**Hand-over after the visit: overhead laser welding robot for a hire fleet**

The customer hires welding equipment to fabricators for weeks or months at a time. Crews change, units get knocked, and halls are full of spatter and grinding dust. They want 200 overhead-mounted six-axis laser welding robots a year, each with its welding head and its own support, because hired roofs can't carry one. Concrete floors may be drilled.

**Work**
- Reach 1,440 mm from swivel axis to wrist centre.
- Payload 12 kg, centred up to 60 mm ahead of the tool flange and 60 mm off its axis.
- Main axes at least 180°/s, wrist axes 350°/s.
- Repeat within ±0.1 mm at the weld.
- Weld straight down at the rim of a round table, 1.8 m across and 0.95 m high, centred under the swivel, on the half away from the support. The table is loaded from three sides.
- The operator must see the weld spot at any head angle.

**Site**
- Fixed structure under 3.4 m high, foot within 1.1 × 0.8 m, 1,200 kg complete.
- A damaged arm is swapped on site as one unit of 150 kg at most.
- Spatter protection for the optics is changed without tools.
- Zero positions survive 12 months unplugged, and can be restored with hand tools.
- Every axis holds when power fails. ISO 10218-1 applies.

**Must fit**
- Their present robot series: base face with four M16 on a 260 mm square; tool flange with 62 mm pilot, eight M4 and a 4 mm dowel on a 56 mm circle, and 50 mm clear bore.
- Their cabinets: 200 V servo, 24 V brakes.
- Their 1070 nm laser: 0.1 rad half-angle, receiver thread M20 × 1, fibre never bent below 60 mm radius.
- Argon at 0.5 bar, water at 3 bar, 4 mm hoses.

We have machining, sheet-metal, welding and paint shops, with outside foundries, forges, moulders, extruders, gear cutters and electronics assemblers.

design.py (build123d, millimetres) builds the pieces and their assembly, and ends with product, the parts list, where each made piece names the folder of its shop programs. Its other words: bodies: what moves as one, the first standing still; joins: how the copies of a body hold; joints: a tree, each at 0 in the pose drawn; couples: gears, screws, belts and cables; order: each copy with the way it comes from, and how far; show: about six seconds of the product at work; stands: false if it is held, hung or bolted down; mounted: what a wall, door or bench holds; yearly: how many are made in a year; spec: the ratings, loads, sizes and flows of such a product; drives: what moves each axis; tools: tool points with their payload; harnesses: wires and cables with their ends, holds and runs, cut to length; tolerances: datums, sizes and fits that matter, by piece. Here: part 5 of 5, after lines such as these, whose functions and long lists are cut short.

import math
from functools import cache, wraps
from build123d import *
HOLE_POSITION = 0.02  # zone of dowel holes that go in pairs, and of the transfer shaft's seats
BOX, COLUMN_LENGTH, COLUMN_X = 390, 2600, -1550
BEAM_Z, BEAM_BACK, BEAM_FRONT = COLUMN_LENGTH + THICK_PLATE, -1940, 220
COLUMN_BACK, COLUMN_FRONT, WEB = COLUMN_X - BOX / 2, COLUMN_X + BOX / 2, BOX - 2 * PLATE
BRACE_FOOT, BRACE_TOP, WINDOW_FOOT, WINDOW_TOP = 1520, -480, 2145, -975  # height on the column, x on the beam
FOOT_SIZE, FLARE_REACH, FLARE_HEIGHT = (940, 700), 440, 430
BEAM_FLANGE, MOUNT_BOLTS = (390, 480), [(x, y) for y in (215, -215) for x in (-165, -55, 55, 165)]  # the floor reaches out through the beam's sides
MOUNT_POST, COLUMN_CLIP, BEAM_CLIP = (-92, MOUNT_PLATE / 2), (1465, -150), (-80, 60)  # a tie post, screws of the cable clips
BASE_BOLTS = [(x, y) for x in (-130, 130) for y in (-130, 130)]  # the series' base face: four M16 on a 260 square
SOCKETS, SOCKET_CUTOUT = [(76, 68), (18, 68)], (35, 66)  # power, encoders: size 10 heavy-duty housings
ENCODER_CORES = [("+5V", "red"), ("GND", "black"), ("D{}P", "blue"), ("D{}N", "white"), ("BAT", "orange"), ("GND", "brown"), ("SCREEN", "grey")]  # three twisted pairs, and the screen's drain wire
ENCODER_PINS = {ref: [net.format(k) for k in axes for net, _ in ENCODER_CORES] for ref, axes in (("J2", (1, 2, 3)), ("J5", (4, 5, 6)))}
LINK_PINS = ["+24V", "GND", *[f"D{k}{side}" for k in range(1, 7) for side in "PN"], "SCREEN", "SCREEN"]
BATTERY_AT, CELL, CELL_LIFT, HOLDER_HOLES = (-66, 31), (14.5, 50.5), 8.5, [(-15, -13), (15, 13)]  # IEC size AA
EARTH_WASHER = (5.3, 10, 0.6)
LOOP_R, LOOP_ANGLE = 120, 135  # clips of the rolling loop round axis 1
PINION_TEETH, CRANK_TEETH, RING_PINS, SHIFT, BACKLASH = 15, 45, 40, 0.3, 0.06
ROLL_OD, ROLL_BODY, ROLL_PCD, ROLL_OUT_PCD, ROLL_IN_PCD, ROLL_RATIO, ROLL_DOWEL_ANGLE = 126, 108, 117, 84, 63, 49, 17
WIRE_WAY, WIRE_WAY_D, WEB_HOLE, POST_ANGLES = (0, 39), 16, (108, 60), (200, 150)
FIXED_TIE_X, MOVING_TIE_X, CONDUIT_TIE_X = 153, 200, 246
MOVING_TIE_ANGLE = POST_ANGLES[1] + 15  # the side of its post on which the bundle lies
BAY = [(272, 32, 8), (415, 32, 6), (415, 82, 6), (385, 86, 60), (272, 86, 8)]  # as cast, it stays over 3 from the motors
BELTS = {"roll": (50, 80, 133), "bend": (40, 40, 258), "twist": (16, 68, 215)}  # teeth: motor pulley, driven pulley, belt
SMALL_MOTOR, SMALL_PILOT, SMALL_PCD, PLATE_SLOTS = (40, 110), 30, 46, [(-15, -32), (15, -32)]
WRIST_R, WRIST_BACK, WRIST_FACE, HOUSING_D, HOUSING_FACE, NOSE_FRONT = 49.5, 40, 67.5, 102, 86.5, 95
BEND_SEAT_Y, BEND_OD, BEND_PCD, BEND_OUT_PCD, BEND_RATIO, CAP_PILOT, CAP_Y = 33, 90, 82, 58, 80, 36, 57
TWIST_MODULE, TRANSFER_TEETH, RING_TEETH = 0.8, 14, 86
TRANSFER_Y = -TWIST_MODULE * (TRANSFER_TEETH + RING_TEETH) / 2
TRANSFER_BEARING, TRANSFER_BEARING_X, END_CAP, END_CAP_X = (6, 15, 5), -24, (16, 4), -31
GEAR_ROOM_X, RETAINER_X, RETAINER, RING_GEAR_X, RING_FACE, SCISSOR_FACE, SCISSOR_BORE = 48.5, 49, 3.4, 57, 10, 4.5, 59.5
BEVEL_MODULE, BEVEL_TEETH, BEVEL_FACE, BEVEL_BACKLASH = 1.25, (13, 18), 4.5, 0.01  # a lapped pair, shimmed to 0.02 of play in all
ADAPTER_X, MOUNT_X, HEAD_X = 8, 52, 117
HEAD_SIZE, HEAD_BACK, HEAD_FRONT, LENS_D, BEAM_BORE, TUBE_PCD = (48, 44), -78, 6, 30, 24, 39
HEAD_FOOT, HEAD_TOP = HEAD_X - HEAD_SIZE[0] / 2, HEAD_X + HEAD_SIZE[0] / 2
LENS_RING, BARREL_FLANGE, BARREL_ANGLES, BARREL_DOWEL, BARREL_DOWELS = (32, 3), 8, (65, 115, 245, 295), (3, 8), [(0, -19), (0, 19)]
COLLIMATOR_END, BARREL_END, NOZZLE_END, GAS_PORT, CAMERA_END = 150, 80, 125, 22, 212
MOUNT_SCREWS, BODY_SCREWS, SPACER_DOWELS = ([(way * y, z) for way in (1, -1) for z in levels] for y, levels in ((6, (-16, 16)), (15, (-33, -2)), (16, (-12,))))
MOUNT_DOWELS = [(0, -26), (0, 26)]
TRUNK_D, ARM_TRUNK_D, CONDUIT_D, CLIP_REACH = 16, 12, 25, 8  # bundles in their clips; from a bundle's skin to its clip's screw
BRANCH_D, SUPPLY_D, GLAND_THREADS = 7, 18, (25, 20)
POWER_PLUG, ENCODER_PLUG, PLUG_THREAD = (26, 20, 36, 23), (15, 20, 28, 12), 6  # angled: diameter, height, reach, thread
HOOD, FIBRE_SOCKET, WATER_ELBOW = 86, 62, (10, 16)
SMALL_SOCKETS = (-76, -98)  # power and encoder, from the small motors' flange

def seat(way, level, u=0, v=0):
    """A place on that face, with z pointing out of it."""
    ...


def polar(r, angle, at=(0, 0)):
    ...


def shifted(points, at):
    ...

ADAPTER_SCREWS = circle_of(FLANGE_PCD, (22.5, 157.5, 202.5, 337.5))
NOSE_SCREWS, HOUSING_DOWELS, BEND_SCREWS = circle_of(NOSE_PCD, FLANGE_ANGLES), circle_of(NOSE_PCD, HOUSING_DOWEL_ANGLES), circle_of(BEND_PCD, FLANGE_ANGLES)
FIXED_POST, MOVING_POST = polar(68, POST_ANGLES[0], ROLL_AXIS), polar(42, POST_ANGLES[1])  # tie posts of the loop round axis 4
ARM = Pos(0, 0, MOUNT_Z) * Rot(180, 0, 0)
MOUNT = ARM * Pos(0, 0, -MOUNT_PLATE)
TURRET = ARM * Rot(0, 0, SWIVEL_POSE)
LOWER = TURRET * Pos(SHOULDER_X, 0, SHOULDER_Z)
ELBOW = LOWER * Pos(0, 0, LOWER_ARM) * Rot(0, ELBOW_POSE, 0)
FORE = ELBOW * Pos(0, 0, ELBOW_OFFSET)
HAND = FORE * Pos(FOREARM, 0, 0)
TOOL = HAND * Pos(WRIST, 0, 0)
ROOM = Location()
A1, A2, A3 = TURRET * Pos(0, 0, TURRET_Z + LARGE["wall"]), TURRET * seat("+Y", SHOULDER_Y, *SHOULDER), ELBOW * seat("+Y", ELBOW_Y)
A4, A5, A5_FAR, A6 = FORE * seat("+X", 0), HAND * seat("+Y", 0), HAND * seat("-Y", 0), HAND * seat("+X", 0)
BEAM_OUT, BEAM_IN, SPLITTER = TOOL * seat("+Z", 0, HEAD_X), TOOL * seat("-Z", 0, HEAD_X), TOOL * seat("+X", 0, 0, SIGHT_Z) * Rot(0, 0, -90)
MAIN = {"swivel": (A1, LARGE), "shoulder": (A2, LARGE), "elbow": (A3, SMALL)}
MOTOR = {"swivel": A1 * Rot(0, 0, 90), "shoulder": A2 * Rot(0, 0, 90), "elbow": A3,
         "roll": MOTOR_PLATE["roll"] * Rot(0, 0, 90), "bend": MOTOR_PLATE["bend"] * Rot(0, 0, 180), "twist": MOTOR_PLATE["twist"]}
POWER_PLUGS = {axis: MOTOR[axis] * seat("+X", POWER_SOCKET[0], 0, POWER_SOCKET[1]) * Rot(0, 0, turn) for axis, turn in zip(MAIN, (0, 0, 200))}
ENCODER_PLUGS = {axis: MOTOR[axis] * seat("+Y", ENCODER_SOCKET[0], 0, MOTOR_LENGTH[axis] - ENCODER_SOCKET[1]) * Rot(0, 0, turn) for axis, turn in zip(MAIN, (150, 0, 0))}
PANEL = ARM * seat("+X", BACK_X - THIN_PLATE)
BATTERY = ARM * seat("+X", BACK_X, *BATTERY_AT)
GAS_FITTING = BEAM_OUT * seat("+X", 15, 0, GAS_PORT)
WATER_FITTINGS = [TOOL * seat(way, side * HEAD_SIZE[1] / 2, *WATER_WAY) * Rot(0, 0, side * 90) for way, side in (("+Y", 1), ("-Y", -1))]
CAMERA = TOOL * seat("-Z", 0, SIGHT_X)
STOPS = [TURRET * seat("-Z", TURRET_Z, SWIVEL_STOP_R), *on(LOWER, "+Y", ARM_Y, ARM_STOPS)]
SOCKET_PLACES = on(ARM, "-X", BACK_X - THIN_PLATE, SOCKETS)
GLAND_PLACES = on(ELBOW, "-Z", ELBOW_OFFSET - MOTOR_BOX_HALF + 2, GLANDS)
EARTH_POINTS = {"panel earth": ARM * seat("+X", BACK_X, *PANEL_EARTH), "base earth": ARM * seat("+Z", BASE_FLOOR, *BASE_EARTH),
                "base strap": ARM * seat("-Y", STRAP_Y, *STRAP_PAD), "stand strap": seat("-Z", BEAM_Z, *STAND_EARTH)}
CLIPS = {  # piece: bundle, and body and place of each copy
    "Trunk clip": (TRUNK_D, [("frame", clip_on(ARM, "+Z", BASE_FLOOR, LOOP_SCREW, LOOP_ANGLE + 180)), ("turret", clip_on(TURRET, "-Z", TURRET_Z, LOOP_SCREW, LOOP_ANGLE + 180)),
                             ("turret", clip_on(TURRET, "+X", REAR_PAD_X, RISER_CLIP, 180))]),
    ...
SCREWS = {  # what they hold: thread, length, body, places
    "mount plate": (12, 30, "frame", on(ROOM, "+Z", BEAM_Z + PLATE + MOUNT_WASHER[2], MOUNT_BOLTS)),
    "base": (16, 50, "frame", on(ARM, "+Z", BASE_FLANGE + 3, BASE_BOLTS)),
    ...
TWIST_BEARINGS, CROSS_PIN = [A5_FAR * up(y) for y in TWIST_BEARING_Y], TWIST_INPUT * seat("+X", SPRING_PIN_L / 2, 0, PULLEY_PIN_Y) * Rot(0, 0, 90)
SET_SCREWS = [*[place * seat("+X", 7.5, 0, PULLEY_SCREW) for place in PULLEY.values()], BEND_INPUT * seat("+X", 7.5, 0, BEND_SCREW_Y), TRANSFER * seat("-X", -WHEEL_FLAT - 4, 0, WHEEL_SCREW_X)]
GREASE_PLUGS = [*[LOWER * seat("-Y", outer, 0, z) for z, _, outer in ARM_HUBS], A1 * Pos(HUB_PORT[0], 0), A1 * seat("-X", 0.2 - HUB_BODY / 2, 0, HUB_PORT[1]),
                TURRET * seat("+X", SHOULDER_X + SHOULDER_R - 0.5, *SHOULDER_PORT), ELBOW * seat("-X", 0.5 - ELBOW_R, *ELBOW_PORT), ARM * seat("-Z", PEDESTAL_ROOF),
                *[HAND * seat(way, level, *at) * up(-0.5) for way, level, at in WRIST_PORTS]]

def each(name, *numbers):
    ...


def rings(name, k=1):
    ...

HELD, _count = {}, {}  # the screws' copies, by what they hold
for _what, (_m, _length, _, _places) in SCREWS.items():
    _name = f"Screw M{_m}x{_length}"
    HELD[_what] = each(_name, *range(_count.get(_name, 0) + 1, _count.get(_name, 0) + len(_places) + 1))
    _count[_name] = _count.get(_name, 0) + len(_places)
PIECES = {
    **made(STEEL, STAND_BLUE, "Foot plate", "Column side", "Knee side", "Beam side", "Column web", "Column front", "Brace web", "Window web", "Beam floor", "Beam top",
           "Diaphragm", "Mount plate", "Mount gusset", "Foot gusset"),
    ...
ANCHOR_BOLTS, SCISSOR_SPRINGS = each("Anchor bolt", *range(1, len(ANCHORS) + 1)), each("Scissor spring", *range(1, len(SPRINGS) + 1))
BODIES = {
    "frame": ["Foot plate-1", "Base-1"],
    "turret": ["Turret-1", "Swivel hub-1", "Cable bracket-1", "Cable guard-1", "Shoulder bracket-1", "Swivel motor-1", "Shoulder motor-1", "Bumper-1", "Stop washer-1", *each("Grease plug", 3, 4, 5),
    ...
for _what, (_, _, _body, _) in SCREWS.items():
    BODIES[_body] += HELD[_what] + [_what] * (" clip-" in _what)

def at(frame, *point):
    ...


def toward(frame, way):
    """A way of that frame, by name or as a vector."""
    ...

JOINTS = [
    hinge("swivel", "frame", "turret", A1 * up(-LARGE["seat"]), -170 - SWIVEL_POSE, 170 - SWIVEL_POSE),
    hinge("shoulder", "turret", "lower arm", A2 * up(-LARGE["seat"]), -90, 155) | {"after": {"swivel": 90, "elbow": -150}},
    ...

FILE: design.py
COUPLES = [
    *[{"follows": f"{axis} crank 1", "drive": axis, "ratio": way * RING_PINS, "between": [BODIES[f"{axis} crank 1"][0], output], "unit": True}
      for axis, way, output in (("swivel", -1, "Large carrier-1"), ("shoulder", 1, "Large case-2"), ("elbow", -1, "Small carrier-1"))],
    *[{"follows": f"{axis} rotor", "drive": f"{axis} crank 1", "ratio": -CRANK_TEETH / PINION_TEETH, "between": [BODIES[f"{axis} rotor"][1], BODIES[f"{axis} crank 1"][0]]} for axis in MAIN],
    *[{"follows": f"{axis} crank 2", "drive": f"{axis} rotor", "ratio": -PINION_TEETH / CRANK_TEETH, "between": [BODIES[f"{axis} crank 2"][0], BODIES[f"{axis} rotor"][1]]} for axis in MAIN],
    {"follows": "roll input", "drive": "roll", "ratio": -ROLL_RATIO, "between": ["Roll input-1", "Roll output-1"], "unit": True},
    {"follows": "bend input", "drive": "bend", "ratio": -BEND_RATIO, "between": ["Wave generator-1", "Bend flexspline-1"], "unit": True},
    {"follows": "transfer", "drive": "twist", "ratio": -RING_TEETH / TRANSFER_TEETH, "between": ["Transfer shaft-1", "Ring gear-1"]},
    {"follows": "twist input", "drive": "transfer", "ratio": -BEVEL_TEETH[1] / BEVEL_TEETH[0], "between": ["Bevel pinion-1", "Bevel wheel-1"]},
    *[{"follows": f"{axis} rotor", "drive": f"{axis} input", "between": [BODIES[f"{axis} rotor"][1], BODIES[f"{axis} input"][1]], "belt": f"{axis.title()} belt-1"} for axis in BELTS],
]
# Rated: the motor's torque x ratio x efficiency, or the reducer's own rating if that is less.
DRIVES = [
    {"joint": "swivel", "by": ["Swivel motor-1", "Swivel rotor-1"], "rated": 515, "peak": 1360, "speed": 220, "brake": True},  # 5.4 x 120 x 0.8
    {"joint": "shoulder", "by": ["Shoulder motor-1", "Shoulder rotor-1"], "rated": 600, "peak": 1500, "speed": 200, "brake": True},  # the reducer's
    {"joint": "elbow", "by": ["Elbow motor-1", "Elbow rotor-1"], "rated": 245, "peak": 612, "speed": 220, "brake": True},  # the reducer's
    {"joint": "roll", "by": ["Small motor-1", "Small rotor-1"], "rated": 28, "peak": 84, "speed": 410, "brake": True},  # 0.48 x 78.4 x 0.75
    {"joint": "bend", "by": ["Small motor-2", "Small rotor-2"], "rated": 24, "peak": 51, "speed": 410, "brake": True},  # the reducer's
    {"joint": "twist", "by": ["Small motor-3", "Small rotor-3"], "rated": 15, "peak": 25, "speed": 610, "brake": True, "with": "bend"},  # the bevel teeth's, at 36 to 1; the belt bears more, the ring gear no more than this peak
]

# The stand's seams are MAG fillet and corner welds.
WELDS = [
    *[("Foot plate-1", copy) for copy in each("Column side", 1, 2) + each("Column web", 1, 2) + each("Foot gusset", 1, 2, 3, 4)],
    *[(f"Column side-{k}", copy) for k in (1, 2) for copy in each("Column web", 1, 2) + each("Foot gusset", 2 * k - 1, 2 * k) + [f"Knee side-{k}"]],
    *[(f"Knee side-{k}", copy) for k in (1, 2) for copy in ("Column web-3", "Column front-1", "Brace web-1", "Window web-1", f"Beam side-{k}")],
    *[(f"Beam side-{k}", copy) for k in (1, 2) for copy in ("Beam floor-1", "Beam top-1", f"Mount gusset-{k}")],
    *[("Diaphragm-1", copy) for copy in each("Column web", 1, 2)], ("Column web-1", "Column web-3"), ("Column web-2", "Column front-1"),
    *[("Beam floor-1", copy) for copy in ("Column web-3", "Column front-1", "Diaphragm-2", "Diaphragm-3", *each("Mount gusset", 1, 2))],
]
STOP_SEATS, BUMPERS = ["Stop washer-1", "Stop spacer-1", "Stop washer-2"], ["Bumper-1", "Shoulder bumper-1", "Bumper-2"]
PRESSED = [
    *[("Mount plate-1", pin) for pin in each("Base dowel", 1, 2)], ("Elbow-1", "Fixed tie post-1"), ("Mount plate-1", "Conduit post-1"), ("Roll tube-1", "Moving tie post-1"),
    ("Elbow-1", "Roll seal-1"), ("Wrist nose-1", "Flange seal-1"), ("Roll tube-1", "Roll bearing inner-1"), ("Trunnion-1", "Trunnion bearing inner-1"),
    ("Wrist body-1", "End cap-1"), ("Twist pulley-1", "Pulley pin-1"), *[("Bevel pinion-1", copy) for copy in ("Pulley pin-1", *each("Twist bearing inner", 1, 2))],
    *[("Bend cap-1", ring) for ring in each("Bend bearing outer", 1, 2)], *[("Bend shaft-1", ring) for ring in each("Bend bearing inner", 1, 2)],
    ("Trunnion-1", "Trunnion seal-1"), ("Bearing housing-1", "Tip needle cup-1"),
    *[("Wrist body-1", copy) for copy in ("Passage seal-1", *each("Housing dowel", 1, 2))], ("Head spacer-1", "Splitter dowel-1"),
    *[("Trunnion-1", ring) for ring in each("Twist bearing outer", 1, 2)], ("Wrist body-1", "Transfer bearing outer-1"), ("Wrist body-1", "Needle cup-1"),
    ("Swivel hub-1", "Large dowel-1"), ("Turret-1", "Large dowel-2"), ("Elbow-1", "Small dowel-1"),  # a stop punch leaves half of each pin proud
    ("Roll tube-1", "Diamond pin-1"), ("Head adapter-1", "Diamond pin-2"),
    *[(host, f"Dowel-{k}") for k, host in enumerate([*["Head adapter-1"] * 2, *["Head spacer-1"] * 4], 1)], *[("Head body-1", pin) for pin in each("Barrel dowel", 1, 2)],
    *[(HELD[f"stop {k}"][0], bumper) for k, bumper in enumerate(BUMPERS, 1)],  # stretched over the knurled heads
]
JOINS = [*[[*pair, "weld"] for pair in WELDS], *[[*pair, "press"] for pair in PRESSED], ["Battery-1", "Cell holder-1", "snap"],
         ["Dichroic mirror-1", "Splitter tube-1", "glue"], ["Folding mirror-1", "Mirror plug-1", "glue"],
         *[[f"Grommet-{k}", f"Diaphragm-{k + 1}", "snap"] for k in (1, 2)]]


# ---- Order of assembly
def put(copies, frame=None, way="+Z", travel=60):
    return {"put": [copies] if isinstance(copies, str) else copies, **({"from": toward(frame, way), "travel": travel} if frame else {})}


def led_in(copies, frame, *moves):
    return {"put": copies, "path": [[v * distance for v in toward(frame, way)] for way, distance in moves]}


def fasten(what, travel=0):
    _, length, _, places = SCREWS[what]
    return put(HELD[what], places[0], travel=travel or length + 2)


def clip_place(copy):
    name, _, k = copy.rpartition("-")
    return CLIPS[name][1][int(k) - 1][1]


def clipped(*copies):
    return [step for copy in copies for step in (put(copy, clip_place(copy), travel=20), fasten(copy))]


def set_screw(k):
    return put(f"Set screw-{k}", SET_SCREWS[k - 1], travel=8)

def plugged(*numbers):
    return [put(f"Grease plug-{k}", GREASE_PLUGS[k - 1], travel=12) for k in numbers]


def earthed(*points):
    return [step for what in points for step in (put(f"Earth washer-{list(EARTH_POINTS).index(what) + 1}", EARTH_POINTS[what], travel=10), fasten(what))]


def stop(k):
    return put(STOP_SEATS[k - 1], STOPS[k - 1], travel=10), fasten(f"stop {k}"), put(BUMPERS[k - 1], STOPS[k - 1], travel=20)


def group(name, *steps):
    return {"group": name, "steps": list(steps)}


def large_drive(axis, k):
    rotor, gear = BODIES[f"{axis} rotor"][:2]
    return group(f"{axis} drive", put([f"{axis.title()} motor-1", rotor]), put(gear, MOTOR[axis], "-Z"), fasten(f"{axis} pinion"), put(f"Motor O-ring-{k}", MOTOR[axis], "-Z", 70))


def small_drive(axis, k):
    rotor, pulley = BODIES[f"{axis} rotor"][:2]
    return group(f"{axis} drive", put([f"Small motor-{k}", rotor]), put(f"Motor plate-{k}", MOTOR[axis]), fasten(f"{axis} motor"), put(pulley, MOTOR[axis]), set_screw(k))


def reducer(axis, size, k):
    frame = MAIN[axis][0]
    return group(f"{axis} reducer", put([f"{size} case-{k}", f"{size} carrier-{k}", *each(f"{size} crank", 2 * k - 1, 2 * k)]),
                 put(f"{size} case O-ring-{k}", frame, "-Z"), put(f"{size} carrier O-ring-{k}", frame))


# "wound": the belts are endless; each is looped over its pulleys and tightened by sliding its motor plate
ORDER = [
    put("Foot plate-1"), *[put(copy, ROOM, way, 400) for copy, way in (
        ("Column side-1", "+Z"), ("Column web-1", "-Y"), ("Column web-2", "-Y"), ("Diaphragm-1", "-Y"), ("Knee side-1", "+Y"), ("Column web-3", "-Y"), ("Column front-1", "-Y"),
        ("Brace web-1", "-Y"), ("Window web-1", "-Y"), ("Beam side-1", "+Y"), ("Beam floor-1", "-Y"), ("Diaphragm-2", "-Y"), ("Diaphragm-3", "-Y"), ("Beam top-1", "+Z"),
        ("Column side-2", "-Y"), ("Knee side-2", "-Y"), ("Beam side-2", "-Y"), ("Mount gusset-1", "+Y"), ("Mount gusset-2", "-Y"),
        (each("Foot gusset", 1, 2), "+Y"), (each("Foot gusset", 3, 4), "-Y"))],
    put(ANCHOR_BOLTS, ROOM), put("Grommet-1", ROOM, "-X", 20), put("Grommet-2", ROOM, "+X", 20),
    group("mount", put("Mount plate-1"), put("Conduit post-1", ROOM, "+X"), put(each("Base dowel", 1, 2), ARM)), put("@mount", ROOM, "-Z"),
    put(each("Mount shim", 1, 2, 3, 4), ROOM, "+Y"), put(each("Mount shim", 5, 6, 7, 8), ROOM, "-Y"), put(each("Mount washer", *range(1, len(MOUNT_BOLTS) + 1)), ROOM), fasten("mount plate"),

    *[large_drive(axis, k + 1) for k, axis in enumerate(MAIN)], *[small_drive(axis, k + 1) for k, axis in enumerate(BELTS)],
    reducer("swivel", "Large", 1), reducer("shoulder", "Large", 2), reducer("elbow", "Small", 1),
    group("lower arm", put("Lower arm-1"), put("@shoulder reducer", A2), fasten("shoulder case"), put("@elbow reducer", A3), fasten("elbow case"), *stop(2), *stop(3), *plugged(1, 2)),
    group("housing", put("Bearing housing-1"), put(["Tip needle cup-1", "Tip needle cage-1"], A6, "-Z"), put("Housing O-ring-1", A6, "-Z"), put("Nose O-ring-1", A6)),
    group("flange", put("Tool flange-1"), put("Gear key-1", A6, "+X", 10), put(rings("Flange bearing"), A6, "-Z"), put("@housing", A6, "-Z"), put("Ring gear-1", A6, "-Z"),
          put("Scissor gear-1", A6, "-Z"), put(SCISSOR_SPRINGS, A6, "-Z"), put("Scissor retainer-1", A6, "-Z")),
    group("wrist", put("Wrist body-1"), put(rings("Transfer bearing"), A6, "-Z"), put(["Needle cup-1", "Needle cage-1"], A6), put("Passage seal-1", A6), put(each("Housing dowel", 1, 2), A6),
          *plugged(8, 9, 10, 11), put(["Bend flexspline-1", "Bend spline-1", "Wave generator-1"], A5), fasten("bend reducer")),
    # Bend shaft and bevel pinion take their first bearing on the bench, and go in by its outer ring. The second is pressed on both rings at once, with shaft and housing on the anvil.
    group("bend shaft", put("Bend shaft-1"), put(rings("Bend bearing", 1), A5)),
    group("bend cap", put("Bend cap-1"), put("@bend shaft", A5, "-Z"), put(rings("Bend bearing", 2), A5),
          put("Bend shim-1", A5), put("Bend input pulley-1", A5), set_screw(4)),
    group("bevel pinion", put("Bevel pinion-1"), put("Bevel shim-2", A5_FAR), put(rings("Twist bearing", 1), A5_FAR)),
    group("trunnion", put("Trunnion-1"), put(rings("Trunnion bearing"), A5), put("Trunnion seal-1", A5), put("@bevel pinion", A5), put(rings("Twist bearing", 2), A5_FAR)),
    group("roll tube", put("Roll tube-1"), put(rings("Roll bearing"), A4, "-Z", 110), put("Moving tie post-1", A4), put("Diamond pin-1", A4, "-Z")),
    group("forearm", put("Forearm-1"), put("@wrist", A6, travel=130), put("@bend cap", A5), fasten("bend cap"), fasten("wave generator"),
          put("Bevel wheel-1", A5_FAR), put("Bevel shim-1", A5_FAR), put("Transfer shaft-1", A6, travel=120), set_screw(5),
          *[led_in([copy], HAND, ("-X", 40), ("-Z", 80)) for copy in ("Shaft washer-1", *HELD["transfer shaft"], "End cap-1")],
          put("@flange", A6), put("Wrist nose-1", A6), fasten("nose"), put("Flange seal-1", A6), put("@trunnion", A5_FAR), fasten("trunnion"),
          put("Bevel shim-3", A5_FAR), put("Twist pulley-1", A5_FAR), put("Pulley pin-1", CROSS_PIN, travel=45),
          put("@bend drive", A5, travel=140), fasten("bend plate"), put("@twist drive", A5_FAR, travel=140), fasten("twist plate"),
          {"put": ["Bend belt-1"], "in_place": "wound"}, {"put": ["Twist belt-1"], "in_place": "wound"}),
    group("upper arm", put("Elbow-1"), put("Small dowel-1", A3, "-Z"), *plugged(6), put("Neck cover-1", A3), fasten("neck cover"), put("Fixed tie post-1", A4, "-Z"), put("@roll tube", A4, travel=115), put("Roll seal-1", A4),
          put("@forearm", A4), fasten("roll tube", 160), put(["Roll case-1", "Roll output-1", "Roll input-1"], A4, "-Z"), fasten("roll case"), fasten("roll output"),
          put("Roll pulley-1", A4, "-Z", 30), fasten("roll pulley"), put("@roll drive", A4, "-Z", 130), fasten("roll plate"), {"put": ["Roll belt-1"], "in_place": "wound"},
          put("Belt cover-1", A4, "-Z"), fasten("belt cover"), put("Bore liner-1", A4, "-Z", 80), fasten("liner"), put(["Trunk gland-1", "Branch gland-1"], ELBOW, "-Z", 20),
          put("Cover gasket-1", A5), put("Bend cover-1", A5), fasten("bend cover"), put("Cover gasket-2", A5_FAR), put("Twist cover-1", A5_FAR), fasten("twist cover")),
    group("splitter", put("Splitter tube-1"), put("Dichroic mirror-1", SPLITTER)), group("mirror", put("Mirror plug-1"), put("Folding mirror-1", CAMERA)),
    group("drawer", put("Glass drawer-1"), put("Cover glass-1", BEAM_OUT), put("Glass O-ring-1", BEAM_OUT)),
    group("spacer", put("Head spacer-1"), put(each("Dowel", 3, 4), TOOL, "-X"), put([*each("Dowel", 5, 6), "Splitter dowel-1"], TOOL, "+X")),
    group("adapter", put("Head adapter-1"), put("Diamond pin-2", TOOL, "-X"), put(each("Dowel", 1, 2), TOOL, "+X")),
    group("head", put("Head body-1"), put("@splitter", TOOL, "-X"),
          put("Collimating lens-1", BEAM_IN), put("Lens O-ring-1", BEAM_IN), put("Collimator tube-1", BEAM_IN), fasten("collimator"),
          put("Focusing lens-1", BEAM_OUT), put("Lens O-ring-2", BEAM_OUT), put("Lens ring-1", BEAM_OUT), put(each("Barrel dowel", 1, 2), BEAM_OUT), put("Focus barrel-1", BEAM_OUT), fasten("barrel"),
          put("@drawer", TOOL, "+X"), put("Thumb screw-1", TOOL, "+X"), put("Nozzle-1", BEAM_OUT), put("Gas fitting-1", GAS_FITTING),
          *[put(f"Water fitting-{k}", place) for k, place in enumerate(WATER_FITTINGS, 1)], put("@spacer", TOOL, "-X"), put("Head mount-1", TOOL, "-X"), fasten("head"),
          put("@adapter", TOOL, "-X"), fasten("mount"), put("@mirror", TOOL, travel=90), put(each("Mirror screw", 1, 2), TOOL, "-Y"),
          put("Camera bracket-1", CAMERA), fasten("camera bracket"), put("Camera-1", CAMERA), put("Conduit stay-1", TOOL, "-Y"), fasten("stay")),
    group("panel", put("Connector plate-1"), put(each("Base socket", 1, 2), PANEL, "-Z"), fasten("sockets"), *earthed("panel earth"), put(each("Standoff", 1, 2, 3, 4), PANEL),
          put("Encoder board-1", PANEL), fasten("board"), put("Cell holder-1", PANEL), fasten("cell holder"), put("Battery-1", PANEL)),
    group("base", put("Base-1"), *plugged(7), put("Blanking plug-1", ARM, "+Y", 15), put("@swivel reducer", ARM, travel=100), fasten("swivel case"), *earthed("base earth"), *clipped("Trunk clip-1"),
          put("@panel", ARM, "-X"), fasten("connector plate")),
    group("hub", put("Swivel hub-1"), put("Large dowel-1", A1, "-Z"), *plugged(3, 4)),
    group("turret", put("Turret-1"), put("Large dowel-2", A2, "-Z"), put("@hub", TURRET, "-Z"), fasten("hub"), *plugged(5), *stop(1), put("Cable bracket-1", TURRET, "-X"), fasten("cable bracket"),
          put("Cable guard-1", TURRET, "+Y"), fasten("cable guard"), put("Shoulder bracket-1", TURRET, "-Y"), fasten("shoulder bracket"), *clipped("Trunk clip-2")),
    group("arm", put("@base"), put("@turret", ARM), led_in(HELD["swivel carrier"], TURRET, ("+Z", 60), ("-X", 25), ("+Z", 350)), *clipped("Trunk clip-3", "Arm clip-1"),
          led_in(["@swivel drive"], TURRET, ("+Z", 13), ((-3, 0, 4), 20), ("+Z", 30), ("-X", 20), ("+Z", 350)), fasten("swivel motor", 330),
          put("@lower arm", A2, "-Z", 160), put("Shoulder ring-1", A2), fasten("shoulder carrier"), put("@shoulder drive", A2, travel=200), fasten("shoulder motor"), *clipped("Arm clip-2", "Arm clip-3"),
          put("@upper arm", A3, travel=140), put("Elbow ring-1", A3), fasten("elbow carrier"), put("@elbow drive", A3, travel=140), fasten("elbow motor"),
          *[put(f"{name} plug-{k + 1}", place, travel=15) for name, places in (("Power", POWER_PLUGS), ("Encoder", ENCODER_PLUGS)) for k, place in enumerate(places.values())],
          put("Arm cover-1", LOWER, "-Y"), fasten("arm cover"), put("Motor box lid-1", ELBOW, "-Y"), fasten("lid")),
    put("@arm", ARM, travel=100), *[led_in([copy], ARM, ("+Z", 52), ((0, y, 0), 150)) for k, (_, y) in enumerate(BASE_BOLTS) for copy in (f"Base washer-{k + 1}", HELD["base"][k])],
    *earthed("base strap", "stand strap"), put(each("Supply plug", 1, 2), ARM, "-X", 30), *clipped("Supply clip-1", "Supply clip-2"),
    put("@head", A6, travel=20), *[led_in([copy], TOOL, ("+X", 20), ((0, y, 0), 60)) for copy, (y, _) in zip(HELD["adapter"], ADAPTER_SCREWS)],
    put("Fibre socket-1", BEAM_IN, travel=30), *clipped(*each("Conduit clip", 1, 2, 3)),
]


# ---- Wiring
# The cabinet, which is left out, holds the breaker, a fuse for each rail, the six amplifiers, the brake outputs and the two-channel stop circuit, which cuts these and the laser.
#   3 x 200 V from each amplifier: swivel 7 A, shoulder 11 A, elbow 4 A, roll, bend and twist 1.6 A each; power cable, Base socket-1, arm harness, U V W PE
#   24 V from the brake board: 0.4 A for each brake, large or small; the same way, BK+ and BK-
#   24 V, 0.12 A from the servo control board, and six serial pairs: encoder cable, Base socket-2, encoder link, Encoder board-1
#   5 V, 0.5 A from that board's converter: one cable of three twisted pairs to each encoder, its screen landed at both ends
#   3.6 V, 0.2 mA from Battery-1: through the board's diode to the encoders' turn counters
#   12 V, 0.2 A and video from the laser's monitor to Camera-1, beside fibre, gas and cooling water in the process conduit
#   Earth, 2.5 mm2 like the largest phases: power cable, Base socket-1, a screw each on connector plate and base, and a strap on to the stand
MOTOR_WIRES = {"swivel": ("AWG16", 7), "shoulder": ("AWG14", 11), "elbow": ("AWG20", 4), "roll": ("AWG24", 1.6), "bend": ("AWG24", 1.6), "twist": ("AWG24", 1.6)}
WRIST_AXES = ["bend", "twist"]
INLINE = {"wrist power": ("Micro-Fit 2x6", (158, -96, -3)), "wrist encoders": ("DF11 2x7", (135, -94, -2))}


def in_clip(copy):
    d, place = CLIPS[copy.rpartition("-")[0]][0], clip_place(copy)
    return {"by": copy, "at": at(place, -d / 2 - CLIP_REACH, 0, d / 2 + 1.5), "along": toward(place, "+Y")}


def breakout(frame, point, way):
    return {"at": at(frame, *point), "along": toward(frame, way)}


def angled(axis, plug, place, size, kind):
    return {"on": f"{axis.title()} motor-1", "drawn": plug, "by": kind, "at": at(place, size[2], 0, size[1]), "out": toward(place, "+X"), "after": plug, "fitted_in_place": True}


def small_sockets(axis, **more):
    place, motor = MOTOR[axis], f"Small motor-{list(BELTS).index(axis) + 1}"
    return {f"{axis} {name}": {"on": motor, "by": kind, "at": at(place, -SMALL_MOTOR[0] / 2 - 2, 0, z), "out": toward(place, "-X"), "row": toward(place, "+Y"),
                               "keyed": "by the length of its branch and a numbered sleeve", **more} for name, kind, z in zip(("motor", "encoder"), ("Micro-Fit 2x3", "JST GH 7"), SMALL_SOCKETS)}


def lug(what, way):
    place = EARTH_POINTS[what]
    return {"on": HELD[what][0], "by": "ring M5", "at": at(place, 0, 0, EARTH_WASHER[2]), "out": toward(ARM, way), "row": toward(place, "+Z")}


def inline(name, way, **more):
    """One half of a plug pair in the elbow's motor box, where the wrist's harness parts from the arm's."""
    kind, point = INLINE[name]
    return {"by": kind, "body": "elbow", "at": at(FORE, *point), "out": toward(FORE, way), "row": toward(FORE, "+X"), **more}


def contacts(k, count):
    """Crimp contacts in the back of a base socket, six to a row."""
    place, rows = SOCKET_PLACES[k - 1], math.ceil(count / 6)
    return {"on": f"Base socket-{k}", "by": "ferrule", "at": at(place, 0, 0, -8), "out": toward(place, "-Z"),
            "pins": {str(n + 1): at(place, 4.5 * (n % 6 - 2.5), 5 * (n // 6 - (rows - 1) / 2), -8) for n in range(count)}}


def led(frame, *points):
    return [at(frame, *p) for p in points]


def round_axis(frame, *stations):
    return [at(frame, *polar(r, angle), z) for r, angle, z in stations]


def stations(axis, kind, pin):
    """Where one core of a motor or encoder is plugged, from the base onward."""
    k = list(MOTOR).index(axis)
    if kind == "motor":
        first, pair, cores = ("power", 4 * k + pin if pin < 5 else 20 + 2 * k + pin), "wrist power", 6  # swivel and shoulder take the eight 16 A contacts
    else:
        pair, cores = "wrist encoders", len(ENCODER_CORES)
        first = (f"board {list(ENCODER_PINS)[k // 3]}", cores * (k % 3) + pin)
    return [first, *([(pair, cores * WRIST_AXES.index(axis) + pin)] if axis in WRIST_AXES else []), (f"{axis} {kind}", pin)]


def motor_wires(axis, stretch=0):
    (size, amps), k = MOTOR_WIRES[axis], list(MOTOR).index(axis) + 1
    cores = [(f"U{k}", size, "red", amps), (f"V{k}", size, "white", amps), (f"W{k}", size, "blue", amps), ("PE", size, "green-yellow", 0),
             (f"BK{k}+", "AWG26", "yellow", 0.4), (f"BK{k}-", "AWG26", "black", 0.4)]
    return [[net, *[f"{end}.{number}" for end, number in stations(axis, "motor", pin)[stretch:stretch + 2]], f"{gauge} PTFE 600 V {colour}", current]
            for pin, (net, gauge, colour, current) in enumerate(cores, 1)]


def encoder_cable(axis, stretch=0):
    cores = []
    for pin, (net, colour) in enumerate(ENCODER_CORES, 1):
        (start, first), (end, last) = stations(axis, "encoder", pin)[stretch:stretch + 2]
        cores.append([net.format(list(MOTOR).index(axis) + 1), str(first), str(last), colour, 0.08 if pin < 3 else 0.01])
    return {"kind": "3x2x0.08 screened robot cable with drain wire", "d": 3.5, "from": start, "to": end, "cores": cores}


def braided(*via):
    return {"via": list(via), "cover": "braid"}


def sleeved(*via):
    """Outside the castings, a closed sleeve keeps spatter and fingers off the wires."""
    return {"via": list(via), "cover": "sleeve"}


# The arm's harness is laid in the open base, its motor ends with crimped contacts but no housings. While the turret hangs a hand above the drum, these ends are drawn
# up through its floor and the clip under it is closed. The harness is then led on from link to link, and each housing is put on at its motor.
ARM_HARNESS = {
    "name": "Arm", "after": HELD["base earth"][0],
    "ends": {
        "power": contacts(1, 38), **{f"board {ref}": {"board": "Encoder board-1", "ref": ref} for ref in ENCODER_PINS},
        "panel earth": lug("panel earth", "+Z"), "base earth": lug("base earth", (-0.3, 1, 0)),
        **{f"{axis} motor": angled(axis, f"Power plug-{k}", POWER_PLUGS[axis], POWER_PLUG, "M23 6") for k, axis in enumerate(MAIN, 1)},
        **{f"{axis} encoder": angled(axis, f"Encoder plug-{k}", ENCODER_PLUGS[axis], ENCODER_PLUG, "M12 8") for k, axis in enumerate(MAIN, 1)},
        **small_sockets("roll", after="Encoder plug-3", fitted_in_place=True),
        **{name: inline(name, "-Y", mates=f"Wrist.{name}", after="Encoder plug-3", fitted_in_place=True) for name in INLINE},
    },
    "holds": {
        "base fork": breakout(ARM, (-150, 22, 45), (1, 0.7, -0.3)), "base": in_clip("Trunk clip-1"),
        "under turret": in_clip("Trunk clip-2") | {"after": HELD["Trunk clip-2"][0]}, "riser": in_clip("Trunk clip-3"),
        "swivel fork": breakout(TURRET, (-98, 62, 375), (0.7, 1, 0)), "shoulder fork": breakout(TURRET, (10, 118, 385), (1, 0.2, 0)),
        "shoulder": in_clip("Arm clip-1"), "arm root": in_clip("Arm clip-2"), "arm tip": in_clip("Arm clip-3"),
        "box in": {"by": "Trunk gland-1", **breakout(GLAND_PLACES[0], (0, 0, 4), "+Z")}, "box out": {"by": "Branch gland-1", **breakout(GLAND_PLACES[1], (0, 0, 4), "+Z")},
        "elbow fork": breakout(ELBOW, (WEB_HOLE[0], 50, WEB_HOLE[1]), "+Y"),
    },
    "runs": [
        ["power", 120, "base fork"], ["board J2", 160, "base fork"], ["board J5", 150, "base fork"], ["panel earth", 135, "base fork"], ["base earth", 100, "base fork"], braided("base fork", 100, "base"),
        braided("base", 700, *round_axis(ARM, *[(LOOP_R, angle, z) for angle, z in ((100, 22), (65, 22), (35, 24), (5, 32), (-18, 60), (-25, 95), (-18, 130), (5, 160), (35, 168), (65, 170), (100, 170))]), "under turret"),
        sleeved("under turret", 214, *led(TURRET, (-114, 38, 174), (-119, 12, 196), (-122, 4, 235)), "riser"),
        sleeved("riser", 110, "swivel fork"), sleeved("swivel fork", 112, "swivel motor"), ["riser", 135, "swivel encoder"], sleeved("swivel fork", 135, "shoulder fork"),
        sleeved("shoulder fork", 120, "shoulder motor"), ["shoulder fork", 145, "shoulder encoder"],
        sleeved("riser", 335, *led(TURRET, (-132, -45, 360), (-110, -105, 338), (-75, -150, 290), (-30, -166, 285)), "shoulder"),
        sleeved("shoulder", 450, *led(TURRET, (90, -160, 390), (140, -152, 470), (158, -145, 580)), "arm root"),
        sleeved("arm root", 168, "arm tip"),
        sleeved("arm tip", 430, *led(LOWER, (0, -140, 500), (20, -138, 600)), *led(ELBOW, (40, -130, 30), (110, -118, 50)), "box in"),
        ["box in", 85, "roll motor"], ["box in", 105, "roll encoder"], braided("box in", 90, "box out"), ["box in", 86, "wrist power"], ["box in", 84, "wrist encoders"],
        sleeved("box out", 240, *led(ELBOW, (170, -84, 78), (125, -70, 64), (WEB_HOLE[0], -40, WEB_HOLE[1]), (WEB_HOLE[0], 10, WEB_HOLE[1])), "elbow fork"),
        sleeved("elbow fork", 60, "elbow motor"), ["elbow fork", 215, *led(ELBOW, (92, 125, 30), (66, 146, -30)), "elbow encoder"],
    ],
    "wires": [*[wire for axis in MOTOR for wire in motor_wires(axis)], *[["PE", f"power.{pin}", f"{end} earth.1", "2.5 mm2 PTFE 600 V green-yellow"] for pin, end in ((37, "base"), (38, "panel"))]],
    "cables": [encoder_cable(axis) for axis in MOTOR],
}
# The wrist's harness, with the loop round axis 4, is laid on the bench before the roll reducer and its motor close the way.
WRIST_HARNESS = {
    "name": "Wrist", "after": HELD["roll tube"][0],
    "ends": {**{name: inline(name, "+Y", mates=f"Arm.{name}") for name in INLINE}, **small_sockets("bend"), **small_sockets("twist")},
    "holds": {
        "fixed post": {"tie": "Fixed tie post-1", **breakout(A4, (*polar(61.5, POST_ANGLES[0]), FIXED_TIE_X), (*polar(1, POST_ANGLES[0] + 90), 0.25))},
        "moving post": {"tie": "Moving tie post-1", **breakout(A4, (*polar(6.5, MOVING_TIE_ANGLE, MOVING_POST), MOVING_TIE_X), (*polar(1, MOVING_TIE_ANGLE + 90), 0.25))},
        "bay fork": breakout(FORE, (BAY[0][0] - 1, *WIRE_WAY), "+X"),
    },
    "runs": [
        ["wrist power", 45, "fixed post"], ["wrist encoders", 46, "fixed post"],
        braided("fixed post", 380, *round_axis(A4, (60, 235, 154), (60, 270, 154), (60, 310, 155), (60, 335, 168), (60, 342, 183), (60, 335, 198),
                                               (58, 310, 208), (56, 270, 208), (56, 230, 208), (52, 190, 204)), "moving post"),
        braided("moving post", 112, *led(FORE, (222, *WIRE_WAY), (245, *WIRE_WAY)), "bay fork"),
        ["bay fork", 48, "bend motor"], ["bay fork", 78, "bend encoder"],
        ["bay fork", 133, *led(FORE, (290, 12, 70), (318, 18, 82), (344, 22, 76)), "twist motor"], ["bay fork", 143, *led(FORE, (290, 22, 70), (318, 36, 82), (346, 44, 74)), "twist encoder"],
    ],
    "wires": [wire for axis in WRIST_AXES for wire in motor_wires(axis, 1)], "cables": [encoder_cable(axis, 1) for axis in WRIST_AXES],
}
EARTH_STRAP = {
    "name": "Earth strap", "after": HELD["stand strap"][0], "ends": {"base": lug("base strap", "-X"), "stand": lug("stand strap", "+X")},
    "runs": [["base", 205, *led(ARM, (-130, -165, 12), (-205, -172, 6)), "stand"]], "wires": [["PE", "base.1", "stand.1", "4 mm2 flex green-yellow"]],
}
ENCODER_LINK = {
    "name": "Encoder link", "after": "Battery-1", "ends": {"socket": contacts(2, len(LINK_PINS)), "board": {"board": "Encoder board-1", "ref": "J1"}},
    "runs": [{"via": ["socket", 90, "board"], "cover": "twisted"}],
    "wires": [[net, f"socket.{pin}", f"board.{pin}", "AWG26 PTFE " + {"+24V": "red", "GND": "black", "SCREEN": "grey"}.get(net, "blue" if pin % 2 else "white"), 0.12 if pin < 3 else 0.02]
              for pin, net in enumerate(LINK_PINS, 1)],
}
BATTERY_LEAD = {
    "name": "Battery lead", "after": "Battery-1",
    "ends": {"cell": {"on": "Cell holder-1", "by": "lead", "at": at(BATTERY, -CELL[1] / 2 - 3.4, 0, CELL_LIFT + 4), "out": toward(BATTERY, "+Z")}, "board": {"board": "Encoder board-1", "ref": "J3"}},
    "runs": [["cell", 60, "board"]], "wires": [["CELL", "cell.1", "board.1", "AWG26 red", 0.01], ["GND", "cell.2", "board.2", "AWG26 black", 0.01]],
}


def supply_cable(k, name, kind, sag, lengths):
    """From a base socket down the brace and round the column, on to the cabinet."""
    place, y = SOCKET_PLACES[k - 1], -SOCKETS[k - 1][0]
    return {"name": name, "after": "Supply plug-2",
            "ends": {"robot": {"on": f"Base socket-{k}", "drawn": f"Supply plug-{k}", "by": "heavy-duty 42", "at": at(place, 0, 0, 29 + HOOD), "out": toward(place, "+Z")},
                     "cabinet": {"by": "open", "at": [COLUMN_FRONT - 90 + sag, -FOOT_SIZE[1] / 2 - 60, 40], "out": [0, 1, 0]}},
            "holds": {"column": in_clip(f"Supply clip-{k}")},
            "runs": [["robot", lengths[0], [-480, y, 2470], [-560, y + 20, 2280], [-720, y + 60, 1990], [-950, y + 100, 1720 - sag], [-1200, 80, 1560 - sag], [-1320, 20, 1510 - sag], "column", lengths[1],
                      [COLUMN_FRONT + 5, -240, 1430 - sag], [COLUMN_FRONT - 40 + sag, -262, 1290], [COLUMN_FRONT - 85 + sag, -240, 900], [COLUMN_FRONT - 90 + sag, -240, 220], "cabinet"]],
            "cables": [{"kind": kind, "d": SUPPLY_D, "from": "robot", "to": "cabinet"}]}


PROCESS_CONDUIT = {
    "name": "Process conduit", "after": "Fibre socket-1",
    "ends": {"source": {"by": "open", "at": [BEAM_BACK - 60, 0, BEAM_Z + BOX / 2 - 6], "out": [1, 0, 0], "fitted_in_place": True},
             "fibre": {"on": "Fibre socket-1", "by": "push-pull", "at": at(BEAM_IN, 0, 0, COLLIMATOR_END + FIBRE_SOCKET), "out": toward(BEAM_IN, "+Z")},
             "gas": {"on": "Gas fitting-1", "by": "fitting", "at": at(GAS_FITTING, 0, 0, 16), "out": toward(GAS_FITTING, "+Z"), "fitted_in_place": True},
             **{name: {"on": f"Water fitting-{k}", "by": "fitting", "at": at(place, WATER_ELBOW[1], 0, WATER_ELBOW[0]), "out": toward(place, "+X")}
                for k, (name, place) in enumerate(zip(("water in", "water out"), WATER_FITTINGS), 1)},
             "camera": {"on": "Camera-1", "by": "M8 4", "at": at(CAMERA, 0, 0, CAMERA_END), "out": toward(CAMERA, "+Z"), "fitted_in_place": True}},
    "holds": {"floor": in_clip("Conduit clip-3"), "beam": {"tie": "Conduit post-1", **breakout(MOUNT, (CONDUIT_TIE_X, MOUNT_POST[0] - 16, MOUNT_POST[1] - 6), (0.36, -0.33, 0.87))},
              "arm": in_clip("Conduit clip-1"), "head": in_clip("Conduit clip-2")},
    "runs": [{"via": ["source", 2025, [BRACE_TOP - 300, 0, BEAM_Z + BOX / 2], [BRACE_TOP + 20, 0, BEAM_Z + BOX / 2 - 6], "floor", 375, [150, 50, BEAM_Z + 50], "beam",
                      1335, [295, 150, 2480], [335, 180, 2330], [345, 195, 2190], [325, 200, 2080], [270, 195, 2005], [170, 165, 1965], [60, 130, 1945], "arm",
                      2340, *led(LOWER, (-62, -60, 450), (-62, -30, 600)), *led(FORE, (-116, -10, -95), (-85, 0, -40), (-20, 0, -18), (70, 0, -10), (140, 0, -10), (240, 0, -6), (420, 0, 5), (500, 0, 35), (580, 0, 20), (625, 0, -50),
                                                                              (595, 0, -150), (530, 0, -240), (490, 0, -320), (550, 0, -365), (680, 0, -375)), "head"], "cover": "conduit 18"},
             ["head", 114, "fibre"], ["head", 470, *led(TOOL, (140, 0, -200), (205, 0, -130), (232, 0, -50), (205, 0, 12)), "gas"], ["head", 145, "camera"],
             ["head", 300, *led(TOOL, (100, 16, -260), (84, 28, -160)), "water in"], ["head", 295, *led(TOOL, (100, -22, -260), (84, -30, -160)), "water out"]],
    "cables": [{"kind": "fibre robot cable, torsion-rated, with break-monitor loop, yellow", "d": 6, "from": "source", "to": "fibre"}, {"kind": "PU hose 4x2.5, black", "d": 4, "from": "source", "to": "gas"},
               *[{"kind": "PU hose 4x2.5, grey", "d": 4, "from": "source", "to": end} for end in ("water in", "water out")],
               {"kind": "4x0.14 screened robot cable", "d": 4, "from": "source", "to": "camera",
                "cores": [["+12V", "1", "1", "brown", 0.2], ["0V", "3", "3", "blue", 0.2], ["VIDEO", "2", "2", "white", 0.02], ["VIDEO0", "4", "4", "black", 0.02]]}],
}
HARNESSES = [ARM_HARNESS, WRIST_HARNESS, EARTH_STRAP, ENCODER_LINK, BATTERY_LEAD, supply_cable(1, "Power cable", "9x2.5 + 28x0.5 screened robot cable", 28, (1640, 1650)),
             supply_cable(2, "Encoder cable", "8x2x0.25 screened robot cable", 0, (1620, 1690)), PROCESS_CONDUIT]


def placed(way, level, points):
    """Holes in that face whose position is held close."""
    return [{"at": at(seat(way, level, *point), 0, 0, -3), "position": HOLE_POSITION} for point in points]


TOLERANCES = {
    "Wrist body": {"features": placed("+X", WRIST_FACE, HOUSING_DOWELS) + placed("+X", GEAR_ROOM_X, [(TRANSFER_Y, 0)]) + placed("-X", TRANSFER_BEARING_X, [(TRANSFER_Y, 0)])},
    "Bearing housing": {"features": placed("-Z", WRIST_FACE, [*HOUSING_DOWELS, (TRANSFER_Y, 0)])},
    "Head adapter": {"features": placed("+Z", ADAPTER_X, MOUNT_DOWELS)},
    "Head mount": {"features": placed("-X", ADAPTER_X, MOUNT_DOWELS) + placed("+X", MOUNT_X, SPACER_DOWELS)},
    "Head spacer": {"features": placed("-X", MOUNT_X, SPACER_DOWELS) + placed("+X", HEAD_FOOT, SPACER_DOWELS)},
    "Head body": {"features": placed("-X", HEAD_FOOT, SPACER_DOWELS) + placed("+Z", HEAD_FRONT, shifted(BARREL_DOWELS, (HEAD_X, 0)))},
    "Focus barrel": {"features": placed("-Z", HEAD_FRONT, BARREL_DOWELS)},
}

SEAM = [((28, 63, -183, -29, 62, -45), 1.5, False), ((28, 42, -149, -33, 51, 8), 0.5, False), ((16, 48, -165, -16, 57, 3), 0.5, True), ((3, 49, -169, 0, 58, 0), 0.5, True),
        ((-10, 48, -165, 16, 57, -3), 0.5, True), ((-22, 42, -149, 33, 51, -8), 0.5, True), ((-28, 53, -182, 35, 66, 2), 0.5, True), ((-28, 67, -203, 33, 71, 50), 0.4, False),
        ((0, 0, 0, 0, 0, 0), 1.5, False)]

product = {
    "name": "Ceiling-mounted six-axis laser welding robot",
    "yearly": 200,
    "pieces": PIECES, "bodies": BODIES, "joins": JOINS, "joints": JOINTS, "couples": COUPLES, "drives": DRIVES, "order": ORDER, "harnesses": HARNESSES, "tolerances": TOLERANCES,
    "tools": [{"on": "Tool flange-1", "at": at(TOOL), "payload_kg": 12}],
    "stands": False, "mounted": ["Foot plate-1", *ANCHOR_BOLTS],
    "show": [{"move": dict(zip(MOTOR, angles)), "seconds": seconds, "steady": welding} for angles, seconds, welding in SEAM],
    "spec": {"grams": 980000,  # the arm's 130 kg, and an estimate of 850 kg for stand and head
             "loads": [{"on": "Tool flange-1", "newtons": 120, "way": [0, 0, -1], "at": at(TOOL)}],
             "flows": [{"of": "argon", "bar": 0.5, "in": at(GAS_FITTING, 0, 0, 14), "out": at(BEAM_OUT, 0, 0, NOZZLE_END - 2), "bore": 2},
                       {"of": "water", "bar": 3, **{end: at(place, WATER_ELBOW[1] - 2, 0, WATER_ELBOW[0]) for end, place in zip(("in", "out"), WATER_FITTINGS)}, "bore": 2}]},
}
